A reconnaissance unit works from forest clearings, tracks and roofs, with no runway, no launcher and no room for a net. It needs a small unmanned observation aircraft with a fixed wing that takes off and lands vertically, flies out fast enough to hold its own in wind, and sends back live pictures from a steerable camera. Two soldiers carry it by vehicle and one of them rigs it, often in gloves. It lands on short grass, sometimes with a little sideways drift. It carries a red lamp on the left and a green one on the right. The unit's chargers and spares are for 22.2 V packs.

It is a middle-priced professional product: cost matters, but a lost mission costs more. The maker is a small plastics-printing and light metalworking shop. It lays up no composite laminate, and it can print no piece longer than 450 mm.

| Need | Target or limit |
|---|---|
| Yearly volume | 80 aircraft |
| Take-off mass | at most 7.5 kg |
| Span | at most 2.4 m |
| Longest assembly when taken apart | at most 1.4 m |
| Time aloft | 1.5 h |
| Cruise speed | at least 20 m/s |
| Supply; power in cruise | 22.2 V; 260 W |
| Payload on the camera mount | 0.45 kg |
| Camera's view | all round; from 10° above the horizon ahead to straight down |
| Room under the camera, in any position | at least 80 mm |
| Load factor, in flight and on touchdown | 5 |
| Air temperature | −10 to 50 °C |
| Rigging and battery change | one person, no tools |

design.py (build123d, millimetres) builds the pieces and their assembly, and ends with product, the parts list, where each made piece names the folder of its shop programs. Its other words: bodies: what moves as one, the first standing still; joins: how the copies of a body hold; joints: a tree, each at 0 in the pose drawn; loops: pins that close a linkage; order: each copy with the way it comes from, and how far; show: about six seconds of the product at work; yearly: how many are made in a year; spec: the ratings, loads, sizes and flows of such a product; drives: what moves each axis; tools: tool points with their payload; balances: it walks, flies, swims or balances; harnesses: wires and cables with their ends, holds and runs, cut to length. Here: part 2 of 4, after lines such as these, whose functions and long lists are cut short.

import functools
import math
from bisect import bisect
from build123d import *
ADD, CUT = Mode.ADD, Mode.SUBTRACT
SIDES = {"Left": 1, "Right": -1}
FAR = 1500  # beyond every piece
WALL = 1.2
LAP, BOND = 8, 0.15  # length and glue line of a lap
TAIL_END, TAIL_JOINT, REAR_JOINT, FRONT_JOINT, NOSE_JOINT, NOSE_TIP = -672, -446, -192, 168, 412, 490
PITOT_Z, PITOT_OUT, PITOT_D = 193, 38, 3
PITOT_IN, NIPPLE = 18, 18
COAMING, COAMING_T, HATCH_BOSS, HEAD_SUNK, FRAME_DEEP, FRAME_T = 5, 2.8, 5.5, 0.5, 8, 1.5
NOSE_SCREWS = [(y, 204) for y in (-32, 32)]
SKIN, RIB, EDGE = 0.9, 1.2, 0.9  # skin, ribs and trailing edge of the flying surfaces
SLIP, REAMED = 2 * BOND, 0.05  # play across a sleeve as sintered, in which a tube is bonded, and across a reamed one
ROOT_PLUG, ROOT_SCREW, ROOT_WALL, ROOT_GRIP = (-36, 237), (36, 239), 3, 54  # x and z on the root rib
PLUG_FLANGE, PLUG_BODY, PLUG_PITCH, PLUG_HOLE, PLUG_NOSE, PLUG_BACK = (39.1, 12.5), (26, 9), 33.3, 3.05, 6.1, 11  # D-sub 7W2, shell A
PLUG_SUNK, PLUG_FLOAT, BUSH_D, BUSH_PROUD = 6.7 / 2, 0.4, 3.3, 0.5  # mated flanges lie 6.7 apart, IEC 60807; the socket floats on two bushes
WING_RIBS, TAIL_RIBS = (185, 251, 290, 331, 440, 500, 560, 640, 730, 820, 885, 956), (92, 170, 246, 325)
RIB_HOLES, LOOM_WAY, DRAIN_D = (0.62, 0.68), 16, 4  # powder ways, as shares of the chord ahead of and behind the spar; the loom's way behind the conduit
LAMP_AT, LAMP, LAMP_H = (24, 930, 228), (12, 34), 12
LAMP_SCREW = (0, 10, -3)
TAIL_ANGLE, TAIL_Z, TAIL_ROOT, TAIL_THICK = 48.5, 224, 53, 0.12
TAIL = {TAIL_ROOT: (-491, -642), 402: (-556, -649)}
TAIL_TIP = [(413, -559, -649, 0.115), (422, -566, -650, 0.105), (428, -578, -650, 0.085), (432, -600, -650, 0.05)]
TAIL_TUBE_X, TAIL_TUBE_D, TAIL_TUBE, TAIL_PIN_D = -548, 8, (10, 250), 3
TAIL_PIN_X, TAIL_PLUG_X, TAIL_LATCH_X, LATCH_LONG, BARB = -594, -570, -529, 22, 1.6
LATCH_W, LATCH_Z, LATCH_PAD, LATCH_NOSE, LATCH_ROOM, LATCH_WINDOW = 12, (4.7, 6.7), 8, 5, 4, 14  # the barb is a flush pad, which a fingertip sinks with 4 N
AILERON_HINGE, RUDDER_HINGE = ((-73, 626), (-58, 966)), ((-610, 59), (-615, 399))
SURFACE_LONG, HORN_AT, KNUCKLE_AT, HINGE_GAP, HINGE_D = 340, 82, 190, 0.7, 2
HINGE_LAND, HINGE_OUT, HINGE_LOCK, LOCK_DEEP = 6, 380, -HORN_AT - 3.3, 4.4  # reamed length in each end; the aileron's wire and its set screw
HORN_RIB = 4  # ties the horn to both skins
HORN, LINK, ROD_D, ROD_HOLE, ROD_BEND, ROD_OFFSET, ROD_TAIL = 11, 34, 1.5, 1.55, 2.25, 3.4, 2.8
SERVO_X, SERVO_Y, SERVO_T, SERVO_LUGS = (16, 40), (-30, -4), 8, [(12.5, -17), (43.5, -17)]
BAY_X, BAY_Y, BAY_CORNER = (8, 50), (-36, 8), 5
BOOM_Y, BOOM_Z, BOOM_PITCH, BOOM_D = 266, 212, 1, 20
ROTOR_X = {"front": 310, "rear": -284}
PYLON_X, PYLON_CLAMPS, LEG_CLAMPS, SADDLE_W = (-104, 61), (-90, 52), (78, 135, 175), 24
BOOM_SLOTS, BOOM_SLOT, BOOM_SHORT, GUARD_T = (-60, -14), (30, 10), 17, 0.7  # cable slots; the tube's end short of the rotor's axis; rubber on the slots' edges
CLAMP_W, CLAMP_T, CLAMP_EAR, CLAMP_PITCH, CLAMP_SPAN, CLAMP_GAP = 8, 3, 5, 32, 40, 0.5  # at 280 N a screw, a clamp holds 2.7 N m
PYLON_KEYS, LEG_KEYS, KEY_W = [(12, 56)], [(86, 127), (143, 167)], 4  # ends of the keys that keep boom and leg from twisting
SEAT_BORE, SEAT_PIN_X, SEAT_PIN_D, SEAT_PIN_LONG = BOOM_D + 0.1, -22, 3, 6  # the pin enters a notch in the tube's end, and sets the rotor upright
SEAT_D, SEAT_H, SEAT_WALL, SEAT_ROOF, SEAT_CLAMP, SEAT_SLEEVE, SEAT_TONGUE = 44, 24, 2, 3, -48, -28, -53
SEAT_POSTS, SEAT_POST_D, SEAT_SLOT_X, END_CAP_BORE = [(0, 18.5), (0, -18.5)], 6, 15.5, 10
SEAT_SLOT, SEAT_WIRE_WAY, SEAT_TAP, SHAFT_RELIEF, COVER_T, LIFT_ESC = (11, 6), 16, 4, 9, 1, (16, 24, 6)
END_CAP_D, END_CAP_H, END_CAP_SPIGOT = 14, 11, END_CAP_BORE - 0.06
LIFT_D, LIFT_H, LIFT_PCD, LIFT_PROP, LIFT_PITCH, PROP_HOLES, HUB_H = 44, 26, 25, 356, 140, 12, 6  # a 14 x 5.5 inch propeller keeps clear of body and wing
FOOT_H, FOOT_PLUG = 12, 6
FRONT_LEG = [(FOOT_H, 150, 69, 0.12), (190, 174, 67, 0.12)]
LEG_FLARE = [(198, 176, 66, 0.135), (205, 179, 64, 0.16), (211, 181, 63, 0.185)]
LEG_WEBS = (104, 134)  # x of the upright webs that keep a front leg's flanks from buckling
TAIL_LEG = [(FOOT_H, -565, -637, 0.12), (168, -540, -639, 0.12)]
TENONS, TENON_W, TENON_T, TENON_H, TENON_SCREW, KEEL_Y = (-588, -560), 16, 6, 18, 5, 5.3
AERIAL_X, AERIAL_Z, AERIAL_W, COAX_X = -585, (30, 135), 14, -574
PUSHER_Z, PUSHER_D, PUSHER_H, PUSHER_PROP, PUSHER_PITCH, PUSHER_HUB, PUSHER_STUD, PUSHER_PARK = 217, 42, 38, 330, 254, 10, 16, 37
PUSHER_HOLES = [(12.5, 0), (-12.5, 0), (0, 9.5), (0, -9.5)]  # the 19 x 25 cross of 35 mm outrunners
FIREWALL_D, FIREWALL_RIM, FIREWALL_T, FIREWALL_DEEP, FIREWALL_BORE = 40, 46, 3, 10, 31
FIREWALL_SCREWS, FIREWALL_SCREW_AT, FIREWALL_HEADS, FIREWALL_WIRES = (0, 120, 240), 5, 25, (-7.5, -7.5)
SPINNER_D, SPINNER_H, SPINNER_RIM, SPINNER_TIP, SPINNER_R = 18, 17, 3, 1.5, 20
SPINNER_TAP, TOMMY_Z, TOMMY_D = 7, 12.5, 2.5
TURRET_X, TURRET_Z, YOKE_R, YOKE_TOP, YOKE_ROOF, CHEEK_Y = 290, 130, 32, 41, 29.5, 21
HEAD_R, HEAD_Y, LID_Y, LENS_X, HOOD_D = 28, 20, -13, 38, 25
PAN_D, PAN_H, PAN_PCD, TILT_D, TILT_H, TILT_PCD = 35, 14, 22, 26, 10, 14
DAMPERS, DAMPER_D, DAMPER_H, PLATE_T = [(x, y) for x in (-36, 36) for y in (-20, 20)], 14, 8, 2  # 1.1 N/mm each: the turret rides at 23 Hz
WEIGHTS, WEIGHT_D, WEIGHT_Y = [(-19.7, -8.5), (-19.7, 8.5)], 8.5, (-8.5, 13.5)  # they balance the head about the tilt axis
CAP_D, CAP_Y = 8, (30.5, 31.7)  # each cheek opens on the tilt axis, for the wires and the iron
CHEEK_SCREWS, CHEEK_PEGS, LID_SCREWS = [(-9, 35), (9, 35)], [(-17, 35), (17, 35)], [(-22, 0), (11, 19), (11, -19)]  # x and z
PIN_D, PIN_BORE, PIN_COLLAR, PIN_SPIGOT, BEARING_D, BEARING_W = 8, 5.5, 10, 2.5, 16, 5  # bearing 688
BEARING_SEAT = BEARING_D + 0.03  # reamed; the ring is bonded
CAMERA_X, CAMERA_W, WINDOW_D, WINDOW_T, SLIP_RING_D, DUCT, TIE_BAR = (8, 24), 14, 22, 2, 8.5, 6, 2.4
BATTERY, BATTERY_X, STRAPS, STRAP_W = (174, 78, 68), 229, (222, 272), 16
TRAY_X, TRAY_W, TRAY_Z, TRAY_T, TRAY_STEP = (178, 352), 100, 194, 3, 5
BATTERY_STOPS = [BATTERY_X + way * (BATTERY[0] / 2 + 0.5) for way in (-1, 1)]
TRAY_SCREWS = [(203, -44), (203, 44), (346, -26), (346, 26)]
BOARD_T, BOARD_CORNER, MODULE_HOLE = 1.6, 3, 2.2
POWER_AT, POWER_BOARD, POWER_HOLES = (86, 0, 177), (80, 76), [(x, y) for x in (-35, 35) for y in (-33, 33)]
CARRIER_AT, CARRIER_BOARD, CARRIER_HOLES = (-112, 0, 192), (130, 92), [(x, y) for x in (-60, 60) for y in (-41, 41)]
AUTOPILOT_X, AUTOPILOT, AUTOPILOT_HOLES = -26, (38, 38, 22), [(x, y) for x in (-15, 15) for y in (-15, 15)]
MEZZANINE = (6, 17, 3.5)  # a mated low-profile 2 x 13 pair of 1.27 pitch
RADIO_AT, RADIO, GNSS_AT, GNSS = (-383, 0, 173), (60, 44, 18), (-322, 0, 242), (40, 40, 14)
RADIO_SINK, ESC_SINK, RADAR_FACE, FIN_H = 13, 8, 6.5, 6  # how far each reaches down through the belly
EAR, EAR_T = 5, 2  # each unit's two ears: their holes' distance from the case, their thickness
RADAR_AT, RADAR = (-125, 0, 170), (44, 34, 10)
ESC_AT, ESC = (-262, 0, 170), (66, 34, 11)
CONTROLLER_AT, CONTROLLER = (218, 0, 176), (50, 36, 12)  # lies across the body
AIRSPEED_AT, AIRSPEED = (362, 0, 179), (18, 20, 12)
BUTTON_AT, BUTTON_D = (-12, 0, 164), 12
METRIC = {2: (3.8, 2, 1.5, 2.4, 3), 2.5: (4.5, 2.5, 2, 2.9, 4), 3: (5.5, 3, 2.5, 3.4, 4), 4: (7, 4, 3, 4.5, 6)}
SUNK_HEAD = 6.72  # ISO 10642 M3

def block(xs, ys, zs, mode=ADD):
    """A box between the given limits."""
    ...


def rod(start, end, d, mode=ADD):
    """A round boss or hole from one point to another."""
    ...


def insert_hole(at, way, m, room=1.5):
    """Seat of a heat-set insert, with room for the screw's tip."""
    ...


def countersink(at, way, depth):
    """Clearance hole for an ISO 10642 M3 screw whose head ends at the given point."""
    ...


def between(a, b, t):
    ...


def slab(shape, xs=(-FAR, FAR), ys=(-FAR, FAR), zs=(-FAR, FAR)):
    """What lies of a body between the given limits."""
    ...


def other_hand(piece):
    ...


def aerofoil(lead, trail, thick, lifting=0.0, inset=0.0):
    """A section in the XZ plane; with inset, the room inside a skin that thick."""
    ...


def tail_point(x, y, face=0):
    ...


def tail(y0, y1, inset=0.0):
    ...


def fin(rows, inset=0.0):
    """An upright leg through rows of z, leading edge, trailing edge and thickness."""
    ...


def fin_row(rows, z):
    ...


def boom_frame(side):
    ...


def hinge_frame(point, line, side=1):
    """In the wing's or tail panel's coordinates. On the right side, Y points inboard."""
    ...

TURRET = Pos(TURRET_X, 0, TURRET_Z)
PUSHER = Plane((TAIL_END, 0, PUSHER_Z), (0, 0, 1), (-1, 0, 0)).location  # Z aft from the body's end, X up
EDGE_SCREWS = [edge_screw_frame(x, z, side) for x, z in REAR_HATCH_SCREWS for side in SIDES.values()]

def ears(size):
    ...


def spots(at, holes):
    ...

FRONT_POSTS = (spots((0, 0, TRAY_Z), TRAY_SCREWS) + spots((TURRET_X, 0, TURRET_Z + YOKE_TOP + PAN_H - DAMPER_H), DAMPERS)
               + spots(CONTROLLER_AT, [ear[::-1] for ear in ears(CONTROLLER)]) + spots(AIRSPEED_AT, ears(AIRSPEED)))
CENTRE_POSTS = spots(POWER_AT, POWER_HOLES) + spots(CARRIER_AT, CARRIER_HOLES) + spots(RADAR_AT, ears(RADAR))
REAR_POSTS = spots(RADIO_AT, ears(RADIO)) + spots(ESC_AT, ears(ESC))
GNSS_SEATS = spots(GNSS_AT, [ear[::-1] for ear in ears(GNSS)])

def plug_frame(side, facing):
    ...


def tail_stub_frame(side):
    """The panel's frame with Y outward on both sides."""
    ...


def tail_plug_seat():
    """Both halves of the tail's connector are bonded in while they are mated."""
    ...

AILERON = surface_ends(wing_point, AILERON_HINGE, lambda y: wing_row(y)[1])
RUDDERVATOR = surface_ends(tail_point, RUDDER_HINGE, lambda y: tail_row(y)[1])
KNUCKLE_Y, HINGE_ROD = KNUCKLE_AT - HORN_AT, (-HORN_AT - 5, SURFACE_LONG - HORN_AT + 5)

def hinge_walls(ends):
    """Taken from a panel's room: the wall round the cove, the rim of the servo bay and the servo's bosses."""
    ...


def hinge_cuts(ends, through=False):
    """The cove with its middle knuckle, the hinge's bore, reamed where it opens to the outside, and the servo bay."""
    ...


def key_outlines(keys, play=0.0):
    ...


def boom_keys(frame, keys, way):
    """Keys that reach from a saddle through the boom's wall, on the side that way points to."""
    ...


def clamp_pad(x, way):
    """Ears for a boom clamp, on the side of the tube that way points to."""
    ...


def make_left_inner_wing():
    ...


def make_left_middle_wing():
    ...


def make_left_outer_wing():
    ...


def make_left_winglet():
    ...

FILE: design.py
@functools.cache
def make_left_tail_panel():
    hinge, top = hinge_frame(tail_point, RUDDER_HINGE), max(TAIL)
    latch = (TAIL_LATCH_X - LATCH_WINDOW / 2, TAIL_LATCH_X + LATCH_WINDOW / 2)
    window = (TAIL_ROOT + LATCH_LONG - 0.2, TAIL_ROOT + LATCH_LONG + LATCH_WINDOW)
    with BuildPart() as panel:
        add(tail(TAIL_ROOT, top))
        add(Solid.make_loft([Pos(0, y, 0) * aerofoil(*row) for y, *row in ((top, *TAIL[top], TAIL_THICK), *TAIL_TIP)]))
        with BuildPart(mode=CUT):
            add(tail(TAIL_ROOT + 2, TAIL_TIP[0][0] - 3, SKIN))
            for y in TAIL_RIBS:
                block((TAIL_PLUG_X + 6, 0), (y - RIB / 2, y + RIB / 2), (-20, 20), CUT)
                block((-FAR, TAIL_PLUG_X - 20), (y - RIB / 2, y + RIB / 2), (-20, 20), CUT)
            rod((TAIL_TUBE_X, TAIL_ROOT, 0), (TAIL_TUBE_X, TAIL_RIBS[0], 0), TAIL_TUBE_D + 2.2, CUT)
            rod((TAIL_PIN_X, TAIL_ROOT, 0), (TAIL_PIN_X, TAIL_ROOT + 13, 0), 6, CUT)
            block((latch[0] - RIB, latch[1] + RIB), (TAIL_ROOT, window[1] + RIB), (LATCH_Z[0] - LATCH_ROOM - RIB, 20), CUT)
            with Locations(hinge):
                hinge_walls(RUDDERVATOR)
        rod((TAIL_TUBE_X, TAIL_ROOT, 0), (TAIL_TUBE_X, TAIL_TUBE[1], 0), TAIL_TUBE_D + SLIP, CUT)
        rod((TAIL_PIN_X, TAIL_ROOT, 0), (TAIL_PIN_X, TAIL_ROOT + 12, 0), TAIL_PIN_D + SLIP, CUT)
        tail_plug_seat()
        block(latch, (TAIL_ROOT, window[1]), (LATCH_Z[0] - LATCH_ROOM, LATCH_Z[1] + BOND), CUT)  # the latch's slot
        block(latch, window, (LATCH_Z[0], 20), CUT)  # and its release window
        with Locations(hinge):
            hinge_cuts(RUDDERVATOR)
    return panel.part


def wedge(ends, y0, y1, inset=0.0):
    """A round-nosed control surface from y0 to y1; with inset, its room."""
    (start, r0, edge0), (_, r1, edge1) = ends
    sections = []
    for y in (y0, y1):
        r, x, z = between((r0, edge0.X, edge0.Z), (r1, edge1.X, edge1.Z), (y - start) / SURFACE_LONG)
        share = (r - inset - EDGE / 2) / (r - EDGE / 2)
        r, x, z = r - inset, x * share, z * share
        corners = [(0, y, -r), (x, y, z - EDGE / 2), (x, y, z + EDGE / 2), (0, y, r)]
        sections.append(Wire([Edge.make_three_point_arc(corners[-1], (r, y, 0), corners[0]), *map(Edge.make_line, corners, corners[1:])]))
    return Solid.make_loft(sections, ruled=True)


def control_surface(ends):
    y0, y1 = ends[0][0], ends[1][0]
    with BuildPart() as surface:
        add(wedge(ends, y0, y1))
        with BuildSketch(Plane.XZ):  # horn
            Polygon((-13, -2), (-2, -HORN - 1), (2.2, -HORN + 0.5), (-1.5, -2), align=None)
            with Locations((0, -HORN)):
                Circle(2.5)
                Circle(ROD_HOLE / 2, mode=CUT)
        extrude(amount=1, both=True)
        cells = [(y0 + HINGE_LAND, -HORN_RIB / 2), (HORN_RIB / 2, KNUCKLE_Y - 7), (KNUCKLE_Y + 7, y1 - HINGE_LAND)]
        add([wedge(ends, *ys, SKIN) for ys in cells], mode=CUT)
        block((-3.4, 10), (KNUCKLE_Y - 3.3, KNUCKLE_Y + 3.3), (-10, 10), CUT)
        rod((0, y0, 0), (0, y1, 0), HINGE_D + REAMED, CUT)
        rod((0, -HORN_RIB, 0), (0, KNUCKLE_Y + 8, 0), HINGE_D + SLIP, CUT)
        for y, way in ((y0, 1), (-HORN_RIB / 2, 1), (y1, -1)):  # powder and drain holes
            rod((-5.5, y, 0), (-5.5, y + (HINGE_LAND + 1) * way, 0), DRAIN_D, CUT)
    return surface.part


def make_left_aileron():
    return control_surface(AILERON)


def make_left_ruddervator():
    return control_surface(RUDDERVATOR)


def blister(inset=0.0):
    """The fairing over the servo's arm, open toward the horn."""
    rows = [(16 - inset, 6.2, 10), (26, 6.8, 11.5), (36, 6.8, 12), (44, 6.4, 10.5), (49 - inset, 4, 5.5)]
    return Solid.make_loft([Wire([Edge.make_ellipse(high - inset, wide - inset, Plane((x, 0, -6), (0, 0, 1), (1, 0, 0)))]) for x, wide, high in rows])


def make_left_servo_cover():
    x0, x1, y0, y1 = BAY_X[0] + 0.3, BAY_X[1] - 0.3, BAY_Y[0] + 0.3, BAY_Y[1] - 0.3
    with BuildPart() as cover:
        with BuildSketch(Plane.XZ.offset(-y1)):
            Polygon((x0, -SERVO_T / 2), (x0, -6), (x1, -8.9), (x1, -SERVO_T / 2), align=None)
        extrude(amount=y1 - y0)
        fillet(cover.edges().filter_by(Axis.Z), BAY_CORNER - 0.3)
        add(slab(blister(), zs=(-FAR, -5)))
        add(blister(SKIN), mode=CUT)
        block((x0, SERVO_X[0] + 2), (ROD_OFFSET - 1.2, ROD_OFFSET + 1.2), (-8, 0), CUT)  # lets it pass over the pushrod
        block((SERVO_X[0] + 2, SERVO_X[1] - 2), (y0 + 2, SERVO_Y[1] - 4), (-5.5, 0), CUT)
        for x, y in SERVO_LUGS:
            rod((x, y, -SERVO_T / 2), (x, y, -0.75), 6)
            rod((x, y, -10), (x, y, 0), METRIC[2][3], CUT)
            rod((x, y, -10), (x, y, -4.25), 4.2, CUT)
    return cover.part


def make_right_inner_wing():
    return other_hand(make_left_inner_wing())


def make_right_middle_wing():
    return other_hand(make_left_middle_wing())


def make_right_outer_wing():
    return other_hand(make_left_outer_wing())


def make_right_winglet():
    return other_hand(make_left_winglet())


def make_right_tail_panel():
    return other_hand(make_left_tail_panel())


def make_right_aileron():
    return other_hand(make_left_aileron())


def make_right_ruddervator():
    return other_hand(make_left_ruddervator())


def make_right_servo_cover():
    return other_hand(make_left_servo_cover())


PUSHROD = [(0, -ROD_TAIL), (0, ROD_OFFSET), (LINK, ROD_OFFSET), (LINK, -ROD_TAIL)]  # both legs go in from the side, and take push-on retainers


def make_pushrod():
    with BuildPart() as wire:
        with BuildLine():
            FilletPolyline(*PUSHROD, radius=ROD_BEND)
        with BuildSketch(Plane((*PUSHROD[0], 0), z_dir=(0, 1, 0))):
            Circle(ROD_D / 2)
        sweep()
    return wire.part


# ======== Legs
def make_front_leg():
    top = Pos(0, -BOOM_Y, 0) * boom_frame(1)
    _, lead, trail, _ = LEG_FLARE[-1]
    with BuildPart() as leg:
        add(fin(FRONT_LEG))
        add(fin([FRONT_LEG[1], *LEG_FLARE]))
        with BuildPart(mode=CUT):
            add(fin([fin_row(FRONT_LEG, z) for z in (FOOT_H - 1, LEG_FLARE[0][0])], WALL))
            for x in LEG_WEBS:
                block((x - RIB / 2, x + RIB / 2), (-10, 10), (FOOT_H + FOOT_PLUG + 1, BOOM_Z), CUT)
        with Locations(top):
            rod((trail, 0, 0), (lead + 1, 0, 0), SADDLE_W)
            block((0, 200), (-20, 20), (-CLAMP_GAP, 20), CUT)
            for x in LEG_CLAMPS:
                clamp_pad(x, -1)
            rod((0, 0, 0), (200, 0, 0), BOOM_D, CUT)
        boom_keys(top, LEG_KEYS, -1)
    return leg.part


def make_tail_leg():
    top = TAIL_LEG[1][0]
    with BuildPart() as leg:
        add(fin(TAIL_LEG))
        with BuildPart(mode=CUT):
            add(fin([fin_row(TAIL_LEG, z) for z in (FOOT_H - 1, top - ROOT_WALL)], WALL))
            for z in (AERIAL_Z[0] + 10, AERIAL_Z[1] - 10):  # bridges that hold the aerial
                block((AERIAL_X - 9, AERIAL_X + 9), (-10, 10), (z - 2, z + 2), CUT)
        block((AERIAL_X - AERIAL_W / 2 - BOND, AERIAL_X + AERIAL_W / 2 + BOND), (-BOARD_T / 2, BOARD_T / 2 + SLIP), AERIAL_Z, CUT)
        block((COAX_X - 4, COAX_X + 4), (-2.5, 2.5), (top - 4, top), CUT)
        for x in TENONS:
            block((x - TENON_W / 2, x + TENON_W / 2), (-TENON_T / 2, TENON_T / 2), (top, top + TENON_H))
            for side in SIDES.values():
                insert_hole((x, side * TENON_T / 2, top + TENON_SCREW), (0, -side, 0), 3)
    return leg.part


def foot(rows):
    _, lead, trail, thick = rows[0]
    with BuildPart() as pad:
        add(fin([(z, lead - back, trail + back, thick * full) for z, back, full in ((0, 5, 0.7), (1.5, 2.6, 0.85), (4, 1.3, 0.95), (8, 0.6, 0.98), (FOOT_H, 0, 1))]))
        add(slab(fin([(z, lead, trail, thick) for z in (FOOT_H - 1, FOOT_H + FOOT_PLUG)], WALL + BOND), (trail + 22, FAR)))
    return pad.part


def make_front_foot():
    return foot(FRONT_LEG)


def make_tail_foot():
    return foot(TAIL_LEG)


# ======== Boom fittings
LIFT_HOLES = [(x, y) for x in (-LIFT_PCD / math.sqrt(8), LIFT_PCD / math.sqrt(8)) for y in (-x, x)]
CLAMP_HOLES, SEAT_PIN_HOLE = (-CLAMP_PITCH / 2, CLAMP_PITCH / 2), SEAT_PIN_D - 0.02


def clamp_outline():
    with BuildSketch() as outline:
        Circle(BOOM_D / 2 + CLAMP_T)
        Rectangle(CLAMP_SPAN, 2 * (CLAMP_GAP + CLAMP_EAR))
        fillet([v for v in outline.vertices() if abs(v.X) < BOOM_D / 2 + CLAMP_T and v.Y > 0], 2.2)
        Circle(BOOM_D / 2, mode=CUT)
        with Locations((0, CLAMP_GAP)):
            Rectangle(2 * CLAMP_SPAN, CLAMP_SPAN, align=(Align.CENTER, Align.MAX), mode=CUT)
    return outline.sketch


def make_boom_clamp():
    with BuildPart() as clamp:
        extrude(Plane.YZ * clamp_outline(), CLAMP_W / 2, both=True)
        for y in CLAMP_HOLES:
            rod((0, y, 0), (0, y, BOOM_D), METRIC[3][3], CUT)
    return clamp.part


def seat_outline():
    with BuildSketch() as outline:
        Circle(SEAT_D / 2)
        Rectangle(SEAT_D / 2, END_CAP_D, align=(Align.MIN, Align.CENTER))
        Rectangle(-SEAT_TONGUE, SADDLE_W, align=(Align.MAX, Align.CENTER))
        with Locations((SEAT_CLAMP, 0)):
            Rectangle(2 * (SEAT_CLAMP - SEAT_TONGUE), CLAMP_SPAN)
        fillet([v for v in outline.vertices() if abs(abs(v.Y) - SADDLE_W / 2) < 0.01], 4.5)
        fillet([v for v in outline.vertices() if abs(abs(v.Y) - CLAMP_SPAN / 2) < 0.01], 2)
        tangent = 2 * math.atan(END_CAP_D / SEAT_D)  # the flat for the end cap runs out into the pod
        x, y = SEAT_D / 2 * math.cos(tangent), SEAT_D / 2 * math.sin(tangent)
        Polygon((x, -y), (SEAT_D / 2, -END_CAP_D / 2), (SEAT_D / 2, END_CAP_D / 2), (x, y), align=None)
    return outline.sketch


def seat_pocket():
    with BuildSketch() as pocket:
        Circle(SEAT_D / 2 - SEAT_WALL)
        with Locations(*SEAT_POSTS):
            Circle(SEAT_POST_D / 2, mode=CUT)
        with Locations((1 - BOOM_SHORT, 0)):
            Rectangle(SEAT_D, SEAT_D, align=(Align.MAX, Align.CENTER), mode=CUT)
        fillet([v for v in pocket.vertices() if abs(v.Y) > 1 and abs(Vector(v).length - SEAT_D / 2 + SEAT_WALL) < 0.01], 4.5)
    return pocket.sketch


def make_motor_seat():
    """A cup, open below, that holds the lift controller; the boom lies in its bore and on its tongue."""
    top, ceiling = SEAT_H / 2, SEAT_H / 2 - SEAT_ROOF
    with BuildPart() as seat:
        extrude(seat_outline(), top, both=True)
        extrude(Pos(0, 0, -top) * seat_pocket(), top + ceiling, mode=CUT)
        block((SEAT_TONGUE, SEAT_SLEEVE), (-SEAT_D, SEAT_D), (-CLAMP_GAP, top), CUT)
        rod((SEAT_TONGUE, 0, 0), (-BOOM_SHORT, 0, 0), SEAT_BORE, CUT)
        rod((-BOOM_SHORT, 0, 0), (0, 0, 0), SEAT_WIRE_WAY, CUT)
        rod((0, 0, 0), (SEAT_D, 0, 0), END_CAP_BORE, CUT)
        rod((0, 0, 0), (0, 0, top), SHAFT_RELIEF, CUT)
        rod((SEAT_PIN_X, 0, 0), (SEAT_PIN_X, 0, -top), SEAT_PIN_HOLE, CUT)
        with BuildSketch():  # way for the motor's leads
            with Locations((SEAT_SLOT_X, 0)):
                SlotOverall(*SEAT_SLOT, rotation=90)
        extrude(amount=top, mode=CUT)
        for x, y in LIFT_HOLES:  # four M3 on a circle of 25
            countersink((x, y, ceiling), (0, 0, 1), SEAT_ROOF)
        for y in CLAMP_HOLES:
            rod((SEAT_CLAMP, y, 0), (SEAT_CLAMP, y, -top), 3, CUT)
        for x, y in SEAT_POSTS:
            rod((x, y, -top), (x, y, SEAT_TAP - top), 2, CUT)
            rod((x, y, -top), (x, y, SEAT_TAP + 1.5 - top), 1.6, CUT)
    return seat.part


def make_seat_cover():
    with BuildPart() as cover:
        with BuildSketch():
            Circle(SEAT_D / 2)
            with Locations(*SEAT_POSTS):
                Circle(METRIC[2][3] / 2, mode=CUT)
            with GridLocations(0, 6, 1, 4):  # vents and drains
                SlotOverall(22, 2.5, mode=CUT)
        extrude(amount=COVER_T)
    return cover.part


def make_boom_end_cap():
    r, spigot = END_CAP_D / 2, END_CAP_SPIGOT / 2
    with BuildPart() as cap:
        with BuildSketch(Plane.XZ):
            with BuildLine():
                Polyline((0, END_CAP_H), (0, -SEAT_WALL), (spigot - 0.3, -SEAT_WALL), (spigot, 0.3 - SEAT_WALL), (spigot, 0), (r, 0), (r, END_CAP_H - r))
                RadiusArc((r, END_CAP_H - r), (0, END_CAP_H), -r)
            make_face()
        revolve()
    return cap.part


# ======== Pusher mount
def make_firewall():
    spigot = FIREWALL_D / 2
    with BuildPart() as cup:
        with BuildSketch(Plane.XZ):
            Polygon((SHAFT_RELIEF / 2, 0), (FIREWALL_BORE / 2, 0), (FIREWALL_BORE / 2, -FIREWALL_DEEP), (spigot - 0.5, -FIREWALL_DEEP), (spigot, 0.5 - FIREWALL_DEEP),
                    (spigot, 0), (FIREWALL_RIM / 2, 0), (FIREWALL_RIM / 2, FIREWALL_T - 1), (FIREWALL_RIM / 2 - 1, FIREWALL_T), (SHAFT_RELIEF / 2, FIREWALL_T), align=None)
        revolve()
        for x, y in PUSHER_HOLES:
            rod((x, y, 0), (x, y, FIREWALL_T), METRIC[3][3], CUT)
        rod((*FIREWALL_WIRES, 0), (*FIREWALL_WIRES, FIREWALL_T), SHAFT_RELIEF, CUT)
        with Locations(*[Rot(0, 0, angle) for angle in FIREWALL_SCREWS]):
            rod((10, 0, -FIREWALL_SCREW_AT), (spigot + 1, 0, -FIREWALL_SCREW_AT), 3, CUT)
    return cup.part


def make_spinner_nut():
    r = SPINNER_D / 2
    with BuildPart() as nut:
        with BuildSketch(Plane.XZ):
            with BuildLine():
                Polyline((SPINNER_TIP, SPINNER_H), (0, SPINNER_H), (0, 0), (r, 0), (r, SPINNER_RIM))
                RadiusArc((r, SPINNER_RIM), (SPINNER_TIP, SPINNER_H), -SPINNER_R)
            make_face()
        revolve()
        rod((0, 0, 0), (0, 0, SPINNER_TAP), 5, CUT)
        rod((0, 0, 0), (0, 0, SPINNER_TAP + 1.5), 4.2, CUT)
        rod((-r, 0, TOMMY_Z), (r, 0, TOMMY_Z), TOMMY_D, CUT)
    return nut.part


# ======== Camera turret
PAN_HOLES = [(x, y) for x in (-PAN_PCD / math.sqrt(8), PAN_PCD / math.sqrt(8)) for y in (-x, x)]
TILT_HOLES = [(-TILT_PCD / 2, 0), (TILT_PCD / 2, 0)]
TILT_FACE, GRIP = CHEEK_Y - TILT_H, 3  # the tilt rotor's face; plastic under an M2 head


def yoke_blank():
    """Both cheeks and the roof in one, with the ducts that lead from the slip ring down to the tilt axis."""
    with BuildPart() as yoke:
        with BuildSketch(Plane.XZ) as side:
            Polygon((0, -HEAD_R - 1), (YOKE_R - 4, -HEAD_R - 1), (YOKE_R, -4), (YOKE_R, YOKE_TOP), (0, YOKE_TOP), align=None)
            fillet([v for v in side.vertices() if v.X == YOKE_R - 4], 5)
            fillet([v for v in side.vertices() if v.Y == -4], 60)
        revolve()
        block((-FAR, FAR), (-CHEEK_Y, CHEEK_Y), (-FAR, YOKE_ROOF), CUT)
        inner, outer = CHEEK_Y + PIN_SPIGOT, CHEEK_Y + PIN_SPIGOT + DUCT + 1
        block((-DUCT / 2, DUCT / 2), (-outer, outer), (YOKE_ROOF + 1.5, YOKE_TOP), CUT)
        for way in (-1, 1):
            block((-DUCT / 2, DUCT / 2), (way * inner, way * outer), (-DUCT / 2, YOKE_TOP), CUT)
            block((way * 14, way * 25), (-14, 14), (YOKE_ROOF + 1.5, YOKE_TOP), CUT)  # lightening pockets
            rod((0, way * CAP_Y[0], 0), (0, way * YOKE_R, 0), CAP_D + SLIP, CUT)
        rod((0, -YOKE_R, 0), (0, YOKE_R, 0), CAP_D - 1, CUT)
    return yoke.part


def screw_pocket(seat, way):
    """Clearance hole and counterbore for an M2 screw whose head bears at seat."""
    rod(seat, Vector(seat) + Vector(way) * GRIP, METRIC[2][3], CUT)
    rod(seat, Vector(seat) - Vector(way) * 12, 4.4, CUT)


def make_turret_yoke():
    with BuildPart() as yoke:
        add(slab(yoke_blank(), ys=(-CHEEK_Y, FAR)))
        for x, y in PAN_HOLES:
            screw_pocket((x, y, YOKE_TOP - GRIP), (0, 0, 1))
        for x, z in TILT_HOLES:
            screw_pocket((x, CHEEK_Y + GRIP, z), (0, -1, 0))
        for x, z in CHEEK_SCREWS:
            insert_hole((x, -CHEEK_Y, z), (0, 1, 0), 2)
        for x, z in CHEEK_PEGS:
            rod((x, -CHEEK_Y, z), (x, 3 - CHEEK_Y, z), 3.5, CUT)
    return yoke.part


def make_turret_cheek():
    with BuildPart() as cheek:
        add(slab(yoke_blank(), ys=(-FAR, -CHEEK_Y)))
        rod((0, -CHEEK_Y, 0), (0, -CHEEK_Y - PIN_SPIGOT, 0), PIN_JOURNAL + SLIP, CUT)
        block((-TIE_BAR / 2, TIE_BAR / 2), (1 - YOKE_R, 3 - CHEEK_Y), (YOKE_TOP - TIE_BAR, YOKE_TOP))  # the camera's lead is tied to this bar
        for x, z in CHEEK_SCREWS:
            screw_pocket((x, -CHEEK_Y - GRIP, z), (0, 1, 0))
        for x, z in CHEEK_PEGS:
            rod((x, -CHEEK_Y, z), (x, 2.5 - CHEEK_Y, z), 3)
    return cheek.part


def make_cheek_cap():
    return make_ring(CAP_D, 0, *CAP_Y)


def make_balance_weight():
    return make_ring(WEIGHT_D, 0, *WEIGHT_Y)


def make_camera_head():
    with BuildPart() as head:
        rod((0, LID_Y, 0), (0, HEAD_Y, 0), 2 * HEAD_R)
        fillet(head.edges().filter_by(GeomType.CIRCLE).sort_by(Axis.Y)[-1], 4)
        rod((0, 0, 0), (LENS_X, 0, 0), HOOD_D)
        with BuildPart(mode=CUT) as room:
            rod((0, LID_Y, 0), (0, HEAD_Y - 1.5, 0), 2 * HEAD_R - 3)
            fillet(room.edges().filter_by(GeomType.CIRCLE).sort_by(Axis.Y)[-1], 2.5)
            rod((0, TILT_FACE - 2, 0), (0, HEAD_Y, 0), TILT_D + 4, CUT)  # the motor's well
            block((CAMERA_X[0] - 1.5, HEAD_R), (-CAMERA_W / 2 - 1.5, HEAD_Y), (-CAMERA_W / 2 - 1.5, CAMERA_W / 2 + 1.5), CUT)
            for x, z in LID_SCREWS:
                rod((x, LID_Y, z), (x, HEAD_Y, z), 6, CUT)
            for x, z in WEIGHTS:
                rod((x, WEIGHT_Y[0], z), (x, HEAD_Y, z), WEIGHT_D + 2.6, CUT)
        for x, z in WEIGHTS:
            rod((x, LID_Y, z), (x, WEIGHT_Y[1], z), WEIGHT_D + SLIP, CUT)
        rod((0, TILT_FACE, 0), (0, HEAD_Y, 0), TILT_D + 1, CUT)
        for z, x in TILT_HOLES:
            rod((x, 0, z), (x, TILT_FACE, z), METRIC[2][3], CUT)
        block((CAMERA_X[0], LENS_X), *[(-CAMERA_W / 2 - BOND, CAMERA_W / 2 + BOND)] * 2, CUT)
        block((0, CAMERA_X[0]), (-5, 5), (-5, 5), CUT)
        block((-1 - TIE_BAR, -1), (-8, TILT_FACE - 1), (-TIE_BAR / 2, TIE_BAR / 2))  # and glued to this one, on the tilt axis
        rod((LENS_X - WINDOW_T - 0.5, 0, 0), (LENS_X, 0, 0), WINDOW_D + 0.4, CUT)
        for x, z in LID_SCREWS:
            insert_hole((x, LID_Y, z), (0, 1, 0), 2)
    return head.part


def make_camera_lid():
    with BuildPart() as lid:
        rod((0, -HEAD_Y, 0), (0, LID_Y, 0), 2 * HEAD_R)
        fillet(lid.edges().filter_by(GeomType.CIRCLE).sort_by(Axis.Y)[0], 4)
        with BuildPart(mode=CUT):
            rod((0, 2 - HEAD_Y, 0), (0, LID_Y, 0), 2 * HEAD_R - 6)
            rod((0, -HEAD_Y, 0), (0, LID_Y, 0), BEARING_D + 5, CUT)
            for x, z in LID_SCREWS:
                rod((x, -HEAD_Y, z), (x, LID_Y, z), 7, CUT)
        with BuildSketch(Plane.XZ.offset(-LID_Y)):  # lips that centre it in the head
            Circle(HEAD_R - 1.65)
            Circle(HEAD_R - 3, mode=CUT)
            with Locations(*LID_SCREWS):
                Circle(5, mode=CUT)
            with Locations((HEAD_R, 0)):
                Rectangle(HOOD_D, CAMERA_W + 5, mode=CUT)
        extrude(amount=-2)
        rod((0, -HEAD_Y, 0), (0, LID_Y, 0), BEARING_SEAT, CUT)
        for x, z in LID_SCREWS:
            screw_pocket((x, LID_Y - GRIP, z), (0, 1, 0))
    return lid.part


PIN_JOURNAL, PIN_NOSE = PIN_D - 0.02, CHEEK_Y - HEAD_Y + BEARING_W + 0.5


def make_tilt_pin():
    with BuildPart() as pin:
        rod((0, 0, -PIN_SPIGOT), (0, 0, PIN_NOSE), PIN_JOURNAL)
        chamfer(pin.edges().filter_by(GeomType.CIRCLE), 0.3)
        rod((0, 0, 0), (0, 0, CHEEK_Y - HEAD_Y), PIN_COLLAR)
        Hole(PIN_BORE / 2)
    return pin.part


def make_turret_plate():
    with BuildPart() as plate:
        with BuildSketch() as outline:
            Circle(PAN_D / 2 + 1)
            for corner in DAMPERS[:2]:
                SlotCenterPoint((0, 0), corner, 11)
            fillet([v for v in outline.vertices() if Vector(v).length < PAN_D / 2 + 2 and abs(v.Y) > 1], 2)
            Circle(SLIP_RING_D / 2 + 0.25, mode=CUT)
            with Locations(*PAN_HOLES):
                Circle(METRIC[2][3] / 2, mode=CUT)
            with Locations(*DAMPERS):
                Circle(METRIC[3][3] / 2, mode=CUT)
        extrude(amount=PLATE_T)
    return plate.part


# ======== Tray and boards
def make_battery_tray():
    """The pack drops between two guides, behind a step in which the front screws lie sunk."""
    (x0, x1), half, beside, top = TRAY_X, TRAY_W / 2, BATTERY[1] / 2 + 0.5, TRAY_T + TRAY_STEP
    with BuildPart() as tray:
        with BuildSketch() as outline:
            Polygon((x0, -half), (x1 - 36, -half), (x1, 16 - half), (x1, half - 16), (x1 - 36, half), (x0, half), align=None)
            fillet(outline.vertices(), 4)
            with Locations(*TRAY_SCREWS):
                Circle(METRIC[3][3] / 2 + 0.2, mode=CUT)
            with Locations(*[(x, way * (BATTERY[1] / 2 + 1.5)) for x in STRAPS for way in (-1, 1)]):
                RectangleRounded(STRAP_W + 4, 3, 1, mode=CUT)
            with Locations((sum(STRAPS) / 2 + 14, 0)), GridLocations(36, 32, 3, 2):
                RectangleRounded(28, 24, 5, mode=CUT)
        extrude(amount=top)
        block((x0, x1 - 40), (2 - half, half - 2), (TRAY_T, top), CUT)  # leaves a rim along each edge
        block((x0, BATTERY_STOPS[1]), (-beside, beside), (TRAY_T, top), CUT)
        block((BATTERY_STOPS[1] + 4, x1 - 4), (-20, 20), (0, TRAY_STEP), CUT)
        for side in SIDES.values():
            block((STRAPS[1] + STRAP_W, BATTERY_STOPS[1]), (side * beside, side * (beside + 2)), (0, top))
        for x, y in TRAY_SCREWS:
            rod((x, y, TRAY_T), (x, y, top), METRIC[3][0] + 1.5, CUT)
    return tray.part


def bare_board(size, holes, small_holes=()):
    with BuildPart() as board:
        with BuildSketch():
            RectangleRounded(*size, BOARD_CORNER)
            with Locations(*holes):
                Circle(METRIC[3][3] / 2, mode=CUT)
            for hole in small_holes:
                with Locations(hole):
                    Circle(MODULE_HOLE / 2, mode=CUT)
        extrude(amount=BOARD_T)
    return board.part


def make_power_board():
    return bare_board(POWER_BOARD, POWER_HOLES)


def make_carrier_board():
    return bare_board(CARRIER_BOARD, CARRIER_HOLES, spots((AUTOPILOT_X, 0, 0), AUTOPILOT_HOLES))


# ======== Bought parts
def make_tube(d, length, wall=1):
    with BuildPart() as tube:
        rod((0, 0, 0), (0, 0, length), d)
        chamfer(tube.edges().filter_by(GeomType.CIRCLE), 0.3)
        if d > 2 * wall:
            rod((0, 0, 0), (0, 0, length), d - 2 * wall, CUT)
    return tube.part

def make_boom():
    x0, x1 = ROTOR_X["rear"] + BOOM_SHORT, ROTOR_X["front"] - BOOM_SHORT
    with BuildPart() as boom:
        add(Plane.YZ.offset(x0) * make_tube(BOOM_D, x1 - x0))
        with BuildSketch():
            with Locations(*[(x, 0) for x in BOOM_SLOTS]):
                SlotOverall(*BOOM_SLOT)
            add(key_outlines(PYLON_KEYS))
        extrude(amount=BOOM_D, mode=CUT)
        with BuildSketch():
            add(key_outlines(LEG_KEYS))
            with Locations((x0, 0), (x1, 0)):
                SlotOverall(2 * (SEAT_PIN_D - SEAT_PIN_X - BOOM_SHORT), SEAT_PIN_D + REAMED)
        extrude(amount=-BOOM_D, mode=CUT)
    return boom.part


def make_edge_guard():
    """A rubber channel round a cable slot of the boom."""
    with BuildPart() as guard:
        for grow, wall, mode in ((1.5, GUARD_T, ADD), (2, 0, CUT)):
            with BuildPart(mode=mode):
                with BuildSketch():
                    SlotOverall(*(v + 2 * grow for v in BOOM_SLOT))
                    SlotOverall(*(v - 2 * wall for v in BOOM_SLOT), mode=CUT)
                extrude(amount=BOOM_D)
                rod((-BOOM_D, 0, 0), (BOOM_D, 0, 0), BOOM_D + 2 * wall, Mode.INTERSECT)
                rod((-BOOM_D, 0, 0), (BOOM_D, 0, 0), BOOM_D - 2 - 2 * wall, CUT)
    return guard.part


MOTOR_BASE, MOTOR_TUBE = 5.5, 15  # an outrunner's foot, and the tube that holds its two ball bearings


def make_motor_base(d, high, holes):
    with BuildPart() as base:
        rod((0, 0, 0), (0, 0, MOTOR_BASE), d - 1)
        chamfer(base.edges().sort_by(Axis.Z)[0], 1)
        rod((0, 0, 0), (0, 0, high - 6), MOTOR_TUBE)
        Hole(2.55)
        for x, y in holes:
            rod((x, y, 0), (x, y, MOTOR_BASE), 3, CUT)
    return base.part


def make_motor_windings(d, high):
    with BuildPart() as stator:
        with BuildSketch(Plane.XY.offset(MOTOR_BASE + 1)):
            Circle(d / 2 - 2.3)
            Circle(MOTOR_TUBE / 2, mode=CUT)
            with PolarLocations(d / 2 - 5, 12):
                Rectangle(12, 1.6, mode=CUT)
        extrude(amount=high - MOTOR_BASE - 7)
    return stator.part


def make_motor_bell(d, high, shaft, stud, holes=()):
    with BuildPart() as bell:
        rod((0, 0, MOTOR_BASE + 0.5), (0, 0, high - 1.5), d)
        chamfer(bell.edges().sort_by(Axis.Z)[-1], 1.5)
        rod((0, 0, 0), (0, 0, high - 4), d - 4, CUT)
        with BuildSketch():
            with PolarLocations(d / 3, 6, 30):
                RectangleRounded(7, 9, 2)
        extrude(amount=high, mode=CUT)
        rod((0, 0, high - 5.5), (0, 0, high), 18)
        rod((0, 0, 0.5), (0, 0, high), 5)
        rod((0, 0, high), (0, 0, high + stud), shaft)
        for x, y in holes:
            rod((x, y, high), (x, y, high - 4.5), 3, CUT)
    return bell.part


HUB_HOLES = [(-PROP_HOLES / 2, 0), (PROP_HOLES / 2, 0)]
# Along a blade: shares of the radius for place and chord, and the thickness
BLADE = [(0.14, 0.1, 0.16), (0.25, 0.145, 0.1), (0.38, 0.165, 0.08), (0.52, 0.155, 0.07), (0.66, 0.135, 0.07), (0.8, 0.105, 0.07), (0.92, 0.07, 0.08), (1, 0.03, 0.12)]


def make_propeller(d, pitch, hub, bore, hand, holes=()):
    """Two blades along X; hand 1 thrusts toward +Z as it turns anticlockwise."""
    rows = [(8, 12, 0.33, 8)] + [(at * d / 2, chord * d / 2, thick, math.degrees(math.atan(pitch / (math.pi * d * max(at, 0.3))))) for at, chord, thick in BLADE]
    blade = Solid.make_loft([Pos(r, 0, hub / 2) * Rot(twist, 0, 90) * aerofoil(0.45 * chord, -0.55 * chord, thick) for r, chord, thick, twist in rows])
    with BuildPart() as propeller:
        rod((0, 0, 0), (0, 0, hub), 22)
        with PolarLocations(0, 2):
            add(blade if hand > 0 else blade.mirror(Plane.XZ))
        rod((0, 0, 0), (0, 0, hub), bore + 0.05, CUT)
        for x, y in holes:
            rod((x, y, 0), (x, y, hub), 3.2, CUT)
            rod((x, y, hub - 2), (x, y, hub), 6, CUT)
    return propeller.part


def make_servo_case():
    with BuildPart() as case:
        block(SERVO_X, SERVO_Y, (-SERVO_T / 2, SERVO_T / 2))
        fillet(case.edges().filter_by(Axis.Y), 1)
        with BuildSketch():
            SlotCenterPoint(between(*SERVO_LUGS, 0.5), SERVO_LUGS[0], 5.6)
            with Locations(*SERVO_LUGS):
                Circle(1.1, mode=CUT)
        extrude(amount=0.75, both=True)
        rod((LINK, SERVO_Y[1], 0), (LINK, SERVO_Y[1] - 4, 0), 4.1, CUT)
    return case.part


def make_servo_output():
    with BuildPart() as output:
        with BuildSketch(Plane.XZ):
            SlotCenterPoint((0, -HORN / 2), (0, 0), 4.4)
            Circle(3)
            with Locations((0, -HORN)):
                Circle(ROD_HOLE / 2, mode=CUT)
        extrude(amount=1, both=True)
        rod((0, SERVO_Y[1] - 4, 0), (0, 0, 0), 4)
    return output.part


def make_unit(size, reach=0, fins=0):
    """A cased unit with two ears; its underside may reach out through the belly."""
    long, wide, high = size
    with BuildPart() as unit:
        with BuildSketch():
            RectangleRounded(long, wide, 2)
        extrude(amount=high)
        chamfer(unit.edges().group_by(Axis.Z)[-1], 0.8)
        with BuildSketch():
            SlotCenterToCenter(long + 2 * EAR, 8)
            with Locations(*ears(size)):
                Circle(METRIC[3][3] / 2 + 0.1, mode=CUT)
        extrude(amount=EAR_T)
        if reach:
            block((2.4 - long / 2, long / 2 - 2.4), (2.4 - wide / 2, wide / 2 - 2.4), (0, -reach))
        for k in range(1, fins):
            y = (k / fins - 0.5) * (wide - 4)
            block((-long, long), (y - 1.2, y + 1.2), (FIN_H - reach, -reach), CUT)
    return unit.part


def make_autopilot():
    stack = MEZZANINE[2]
    with BuildPart() as module:
        with BuildSketch(Plane.XY.offset(stack)):
            RectangleRounded(*AUTOPILOT[:2], 3)
        extrude(amount=AUTOPILOT[2])
        chamfer(module.edges().group_by(Axis.Z)[-1], 2)
        Box(*MEZZANINE, align=(Align.CENTER, Align.CENTER, Align.MIN))
        for x, y in AUTOPILOT_HOLES:
            rod((x, y, 0), (x, y, stack), 4.5)
            rod((x, y, 0), (x, y, 6), 2, CUT)
    return module.part


def make_case(size, edge):
    with BuildPart() as case:
        Box(*size, align=(Align.CENTER, Align.CENTER, Align.MIN))
        fillet(case.edges().filter_by(Axis.X), edge)
    return case.part


def make_battery_strap():
    _, wide, high = BATTERY
    with BuildPart() as strap:
        with BuildSketch(Plane.YZ):
            for grow, mode in ((1.2, ADD), (0, CUT)):
                with BuildSketch(mode=mode) as loop:
                    with Locations((0, (high - TRAY_T) / 2)):
                        Rectangle(wide + 2 * grow, high + TRAY_T + 2 * grow)
                    fillet(loop.vertices().group_by(Axis.Y)[-1], 4 + grow)
        extrude(amount=STRAP_W / 2, both=True)
    return strap.part


def make_root_connector(shroud):
    """Half of a D-sub 7W2 pair; Z = 0 is the root face."""
    with BuildPart() as half:
        with BuildSketch(Plane.XY.offset(-PLUG_SUNK)):
            RectangleRounded(*PLUG_FLANGE, 1)
            with GridLocations(PLUG_PITCH, 0, 2, 1):
                Circle(PLUG_HOLE / 2 if shroud else BUSH_D / 2 + PLUG_FLOAT, mode=CUT)
        extrude(amount=-1)
        with BuildSketch(Plane.XY.offset(-PLUG_SUNK)):
            RectangleRounded(*PLUG_BODY, 2)
        extrude(amount=PLUG_SUNK - PLUG_BACK)
        with BuildSketch(Plane.XY.offset(-PLUG_SUNK)):
            if shroud:
                RectangleRounded(*PLUG_BODY, 2.5)
                RectangleRounded(PLUG_BODY[0] - 1, PLUG_BODY[1] - 1, 2, mode=CUT)
            else:
                RectangleRounded(PLUG_BODY[0] - 1.2, PLUG_BODY[1] - 1.2, 2)
        extrude(amount=PLUG_NOSE)
    return half.part


def make_float_bush():
    """The screw clamps the bush, under whose collar the socket's flange stays free."""
    with BuildPart() as bush:
        rod((0, 0, -1), (0, 0, BUSH_PROUD), BUSH_D)
        rod((0, 0, 0.1), (0, 0, BUSH_PROUD), BUSH_D + 2.2)
        Hole(1.3)
    return bush.part


def make_tail_connector(pins):
    """Half of a three-pin pair of 2.54 pitch, whose sprung contacts follow the pins; Y = 0 is the root face."""
    with BuildPart() as half:
        block((-4, 4), (0, 2.5 if pins else -8.5), (-1.3, 1.3))
        for x in (-2.54, 0, 2.54):
            rod((x, 0, 0), (x, -5.5 if pins else -6, 0), 0.64 if pins else 1.1, ADD if pins else CUT)
    return half.part


def make_navigation_lamp():
    with BuildPart() as lamp:
        with BuildSketch():
            SlotOverall(*LAMP[::-1], rotation=90)
        extrude(amount=-LAMP_H)
        fillet(lamp.edges().group_by(Axis.Z)[0], 4.5)
        rod((0, 0, 0), (0, 0, 5), 5)
        screw_pocket(LAMP_SCREW, (0, 0, 1))
    return lamp.part


STATIC_NIPPLE = Pos(0, 0, -PITOT_IN - 6) * Rot(0, -35, 0)


def make_pitot_tube():
    """Total pressure at the tip, static pressure at a ring of holes; a nipple for each behind the collar."""
    with BuildPart() as probe:
        rod((0, 0, -PITOT_IN - NIPPLE - 6), (0, 0, PITOT_OUT), PITOT_D)
        rod((0, 0, -PITOT_IN - 10), (0, 0, -PITOT_IN), 2 * PITOT_D)
        with Locations(STATIC_NIPPLE):
            rod((0, 0, 0), (0, 0, -NIPPLE), PITOT_D)
            rod((0, 0, -4), (0, 0, -NIPPLE), 1.2, CUT)
        Hole(0.6)
        with PolarLocations(PITOT_D / 2, 4):
            rod((-0.5, 0, PITOT_OUT / 2), (0.5, 0, PITOT_OUT / 2), 0.6, CUT)
    return probe.part


def make_gimbal_motor_half(d, face, back, holes, bore, shaft=None):
    """Stator or rotor of a pancake motor: tapped from its outer face; the rotor's hollow shaft runs in the stator."""
    with BuildPart() as half:
        rod((0, 0, face), (0, 0, back), d)
        chamfer(half.edges().filter_by(GeomType.CIRCLE), 0.5)
        if shaft:
            rod((0, 0, face), (0, 0, shaft[1]), shaft[0])
        Hole(bore / 2)
        for x, y in holes:
            rod((x, y, face), (x, y, face + math.copysign(4.5, back - face)), 2, CUT)
    return half.part


def make_slip_ring_case():
    with BuildPart() as case:
        rod((0, 0, -10), (0, 0, 0), SLIP_RING_D)
        rod((0, 0, 0), (0, 0, 4.5), 13)
        rod((0, 0, -10), (0, 0, -2), 5.1, CUT)
    return case.part


def make_slip_ring_rotor():
    with BuildPart() as rotor:
        rod((0, 0, 2), (0, 0, 5.8), SLIP_RING_D + 0.4)
        rod((0, 0, 2), (0, 0, 13.9), 5)
    return rotor.part


def make_camera():
    with BuildPart() as camera:
        block(CAMERA_X, *[(-CAMERA_W / 2, CAMERA_W / 2)] * 2)
        rod((CAMERA_X[1], 0, 0), (LENS_X - WINDOW_T - 1, 0, 0), CAMERA_W - 0.5)
    return camera.part


def make_safety_button():
    with BuildPart() as button:
        rod((0, 0, -1.5), (0, 0, 0), BUTTON_D + 2)
        rod((0, 0, -2), (0, 0, 0), BUTTON_D - 3)
        rod((0, 0, 0), (0, 0, 14), BUTTON_D)
    return button.part


def make_damper():
    """A hollow barrel with a wall of 1, between a stud and a nut."""
    r, h = DAMPER_D / 2, DAMPER_H
    with BuildPart() as damper:
        with BuildSketch(Plane.XZ):
            for axis, end, belly, cap, mode in ((0, 4.2, r, 0, ADD), (2.5, 3.9, r - 1, 1.2, CUT)):
                with BuildLine():
                    Polyline((end, cap), (axis, cap), (axis, h - cap), (end, h - cap))
                    ThreePointArc((end, h - cap), (belly, h / 2), (end, cap))
                make_face(mode=mode)
        revolve()
        rod((0, 0, 1.2), (0, 0, h - 4.6), 6, CUT)
        rod((0, 0, 0), (0, 0, -4), 3)
        rod((0, 0, h), (0, 0, 2), 3, CUT)
    return damper.part


def make_ring(d, bore, z0, z1):
    with BuildPart() as ring:
        rod((0, 0, z0), (0, 0, z1), d)
        if bore:
            Hole(bore / 2)
    return ring.part


def make_insert(m):
    return make_ring(m + 1, m, -METRIC[m][4], 0)


def make_nut(m, flats, high):
    with BuildPart() as nut:
        with BuildSketch():
            RegularPolygon(flats / 2, 6, major_radius=False)
        extrude(amount=high)
        Hole(m / 2)
    return nut.part


def make_screw(m, length, sunk=False):
    head, high, key, _, _ = METRIC[m]
    with BuildPart() as screw:
        rod((0, 0, 0), (0, 0, -length), m)
        chamfer(screw.edges().sort_by(Axis.Z)[0], 0.1 * m)
        if sunk:
            Cone(m / 2, SUNK_HEAD / 2, (SUNK_HEAD - m) / 2, align=(Align.CENTER, Align.CENTER, Align.MAX))
        else:
            rod((0, 0, 0), (0, 0, high), head)
            chamfer(screw.edges().sort_by(Axis.Z)[-1], 0.08 * m)
        with BuildSketch(Plane.XY.offset(0 if sunk else high)):
            RegularPolygon((2 if sunk else key) / 2, 6, major_radius=False)
        extrude(amount=-0.55 * m, mode=CUT)
    return screw.part


def make_set_screw():
    with BuildPart() as screw:
        rod((0, 0, 0), (0, 0, -3), 2)
        chamfer(screw.edges().sort_by(Axis.Z)[0], 0.25)
        with BuildSketch():
            RegularPolygon(0.45, 6, major_radius=False)
        extrude(amount=-1.2, mode=CUT)
    return screw.part


def make_thumb_screw():
    with BuildPart() as screw:
        with BuildSketch():
            Circle(7)
            with PolarLocations(7.3, 12):
                Circle(0.9, mode=CUT)
        extrude(amount=7)
        rod((0, 0, 0), (0, 0, -ROOT_GRIP - METRIC[4][4]), 4)
    return screw.part


# ======== Where each copy sits, what holds it, and when it goes in
FRAMES, JOINS = {}, []
UP, DOWN, FORE, AFT = (0, 0, 1), (0, 0, -1), (1, 0, 0), (-1, 0, 0)
OVER = Rot(180, 0, 0)


def place(piece, *frames):
    """Sets down copies of a piece, and gives their names."""
    first = sum(name.rpartition("-")[0] == piece for name in FRAMES) + 1
    names = [f"{piece}-{first + k}" for k in range(len(frames) or 1)]
    FRAMES.update(zip(names, frames or [Location()]))
    return names


def point(frame, x=0.0, y=0.0, z=0.0):
    return [round(v, 3) for v in (frame * Pos(x, y, z)).position]


def way(frame, x=0.0, y=0.0, z=0.0):
    return [round(v, 6) for v in (frame * Pos(x, y, z)).position - frame.position]


def toward(at, direction):
    return Plane(Vector(at), z_dir=direction).location


def put(names, direction=None, travel=20, on=None, by=None):
    """A step of the order; a copy comes along its own Z unless told otherwise, and may be joined to another."""
    JOINS.extend([name, on[0], by] for name in names if by)
    return {"put": names, "from": list(direction or way(FRAMES[names[0]], z=1)), "travel": travel}


def inserts(host, m, frames):
    return put(place(f"Insert M{m}", *frames), travel=8, on=host, by="press")  # knurled brass, melted in with a hot tip


def screws(size, frames, travel=12):
    return put(place(f"Screw {size}, thread lock", *frames), travel=travel)


def group(name, steps, direction, travel):
    return [{"group": name, "steps": steps}, {"put": ["@" + name], "from": list(direction), "travel": travel}]


def at_tops(tops, lift=0.0):
    return [Pos(top + Vector(0, 0, lift)) for top in tops]


BODIES, JOINTS, LOOPS, DRIVES = {"airframe": []}, [], [], []


def hinge(name, copies, frame, axis, on="airframe", limits=None, **more):
    BODIES[name] = copies
    JOINTS.append({"name": name, "type": "hinge", "on": on, "moves": name, "at": point(frame), "axis": way(frame, *axis), **({"range": limits} if limits else {}), **more})


def drive(joint, fixed, moving, rated, peak, speed):
    DRIVES.append({"joint": joint, "by": [fixed[0], moving[0]], "rated": rated, "peak": peak, "speed": speed})


def fit_body():
    front, centre, rear, aft = (place(f"{name} body") for name in ("Front", "Centre", "Rear", "Tail"))
    steps = [{"put": centre}, inserts(centre, 3, at_tops(CENTRE_POSTS))]
    for side in SIDES.values():
        steps += fit_root_connector("Root socket", centre, plug_frame(side, side), floats=True)
    steps += group("rear section", [{"put": rear}, inserts(rear, 3, at_tops(REAR_POSTS + GNSS_SEATS)),
                                    *(inserts(rear, 3, [frame * Pos(0, 0, -HATCH_BOSS)]) for frame in EDGE_SCREWS)], AFT, 30)
    steps += group("front section", [{"put": front}, inserts(front, 3, at_tops(FRONT_POSTS)), put(place("Chin fairing"), DOWN, 40, front, "glue")], FORE, 30)
    steps.append(put(aft, AFT, 30, rear, "glue"))
    for stub in map(tail_stub_frame, SIDES.values()):
        steps.append(put(place("Tail socket", stub * Pos(TAIL_PLUG_X, TAIL_ROOT, 0)), way(stub, y=1), 30, aft, "glue"))
    JOINS.extend([section[0], centre[0], "glue"] for section in (front, rear))
    leg, z = place("Tail leg"), TAIL_LEG[1][0] + TENON_SCREW
    steps += group("tail leg", [{"put": leg}, inserts(leg, 3, [toward((x, -TENON_T / 2, z), (0, -1, 0)) for x in TENONS]),
                                put(place("Aerial", Pos(AERIAL_X, 0, AERIAL_Z[0])), DOWN, 140, leg, "glue"), put(place("Tail foot"), DOWN, 20, leg, "glue")], DOWN, 30)
    return steps + [screws("M3x8 countersunk", [toward((x, -KEEL_Y, z), (0, -1, 0)) for x in TENONS])]


def fit_root_connector(piece, host, frame, floats=False):
    holes = [frame * Pos(x, 0, -PLUG_SUNK) for x in (-PLUG_PITCH / 2, PLUG_PITCH / 2)]
    half = place(piece, frame) + (place("Float bush", *holes) if floats else [])
    return [inserts(host, 2.5, [hole * Pos(0, 0, -1) for hole in holes]), put(half), screws("M2.5x5", [hole * Pos(0, 0, BUSH_PROUD * floats) for hole in holes])]


def fit_pusher():
    motor = PUSHER * Pos(0, 0, FIREWALL_T)
    base, windings, bell = (place(f"Pusher motor {part}", motor) for part in ("base", "windings", "bell"))
    hub = motor * Pos(0, 0, PUSHER_H) * Rot(0, 0, -PUSHER_PARK)
    propeller, spinner = place("Pusher propeller", hub * Pos(0, 0, PUSHER_HUB) * OVER), place("Spinner nut", hub * Pos(0, 0, PUSHER_HUB))
    hinge("pusher", bell + propeller + spinner, motor, DOWN)  # clockwise from behind; the left-hand spinner nut, at 2.5 N m, grips with 4.7 N m
    drive("pusher", base, bell, 0.5, 0.83, 54000)  # 19 mN m an amp, 45 A at most
    pod = group("pusher pod", [{"put": place("Firewall", PUSHER)}, put(base + windings + bell), screws("M3x8", [PUSHER * Pos(x, y) * OVER for x, y in PUSHER_HOLES])], AFT, 30)
    radial = [screws("M3x10 countersunk", [PUSHER * Rot(0, 0, angle) * toward((FIREWALL_HEADS, 0, -FIREWALL_SCREW_AT), FORE)]) for angle in FIREWALL_SCREWS]
    return pod + radial, [put(propeller, AFT, 30), put(spinner)]


def fit_unit(piece, at, size, turned=0):
    frame = Pos(at) * Rot(0, 0, turned)
    return [put(place(piece, frame), travel=130), screws("M3x6", [frame * Pos(x, y, EAR_T) for x, y in ears(size)], 130)]


def fit_avionics():
    steps = [put(place("Safety button", Pos(BUTTON_AT)), DOWN), put(place("Button nut", Pos(BUTTON_AT) * Pos(0, 0, 2.5)), travel=130),
             *fit_unit("Landing radar", RADAR_AT, RADAR), *fit_unit("Pusher controller", ESC_AT, ESC),
             *fit_unit("Turret controller", CONTROLLER_AT, CONTROLLER, 90), *fit_unit("Airspeed sensor", AIRSPEED_AT, AIRSPEED),
             put(place("Power board", Pos(POWER_AT)), travel=130), screws("M3x6", at_tops(spots(POWER_AT, POWER_HOLES), BOARD_T))]
    module = Pos(CARRIER_AT) * Pos(AUTOPILOT_X, 0, 0)
    steps += group("autopilot", [{"put": place("Carrier board", Pos(CARRIER_AT))}, put(place("Autopilot", module * Pos(0, 0, BOARD_T))),
                                 screws("M2x6", [module * Pos(x, y) * OVER for x, y in AUTOPILOT_HOLES])], UP, 120)
    steps.append(screws("M3x6", at_tops(spots(CARRIER_AT, CARRIER_HOLES), BOARD_T)))
    radio, radio_screws = fit_unit("Radio", RADIO_AT, RADIO)
    steps += [{"put": radio["put"], "path": [[0, 0, 30], [14, 0, 0], [0, 0, 100]]}, radio_screws, *fit_unit("Satellite receiver", GNSS_AT, GNSS, 90)]
    cone = place("Nose cone")
    steps += group("nose", [{"put": cone}, inserts(cone, 3, [toward((NOSE_JOINT, y, z), AFT) for y, z in NOSE_SCREWS]),
                            put(place("Pitot tube", Plane((NOSE_TIP, 0, PITOT_Z), (0, 1, 0), FORE).location), AFT, 120, cone, "glue")], FORE, 30)
    return steps + [{"put": place("Screw M3x6, thread lock", *[toward((NOSE_JOINT - 2, y, z), AFT) for y, z in NOSE_SCREWS]), "path": [[-50, 0, 0], [0, 0, 100]]}]


PAN_MOTOR = TURRET * Pos(0, 0, YOKE_TOP)
TURRET_PLATE = PAN_MOTOR * Pos(0, 0, PAN_H)
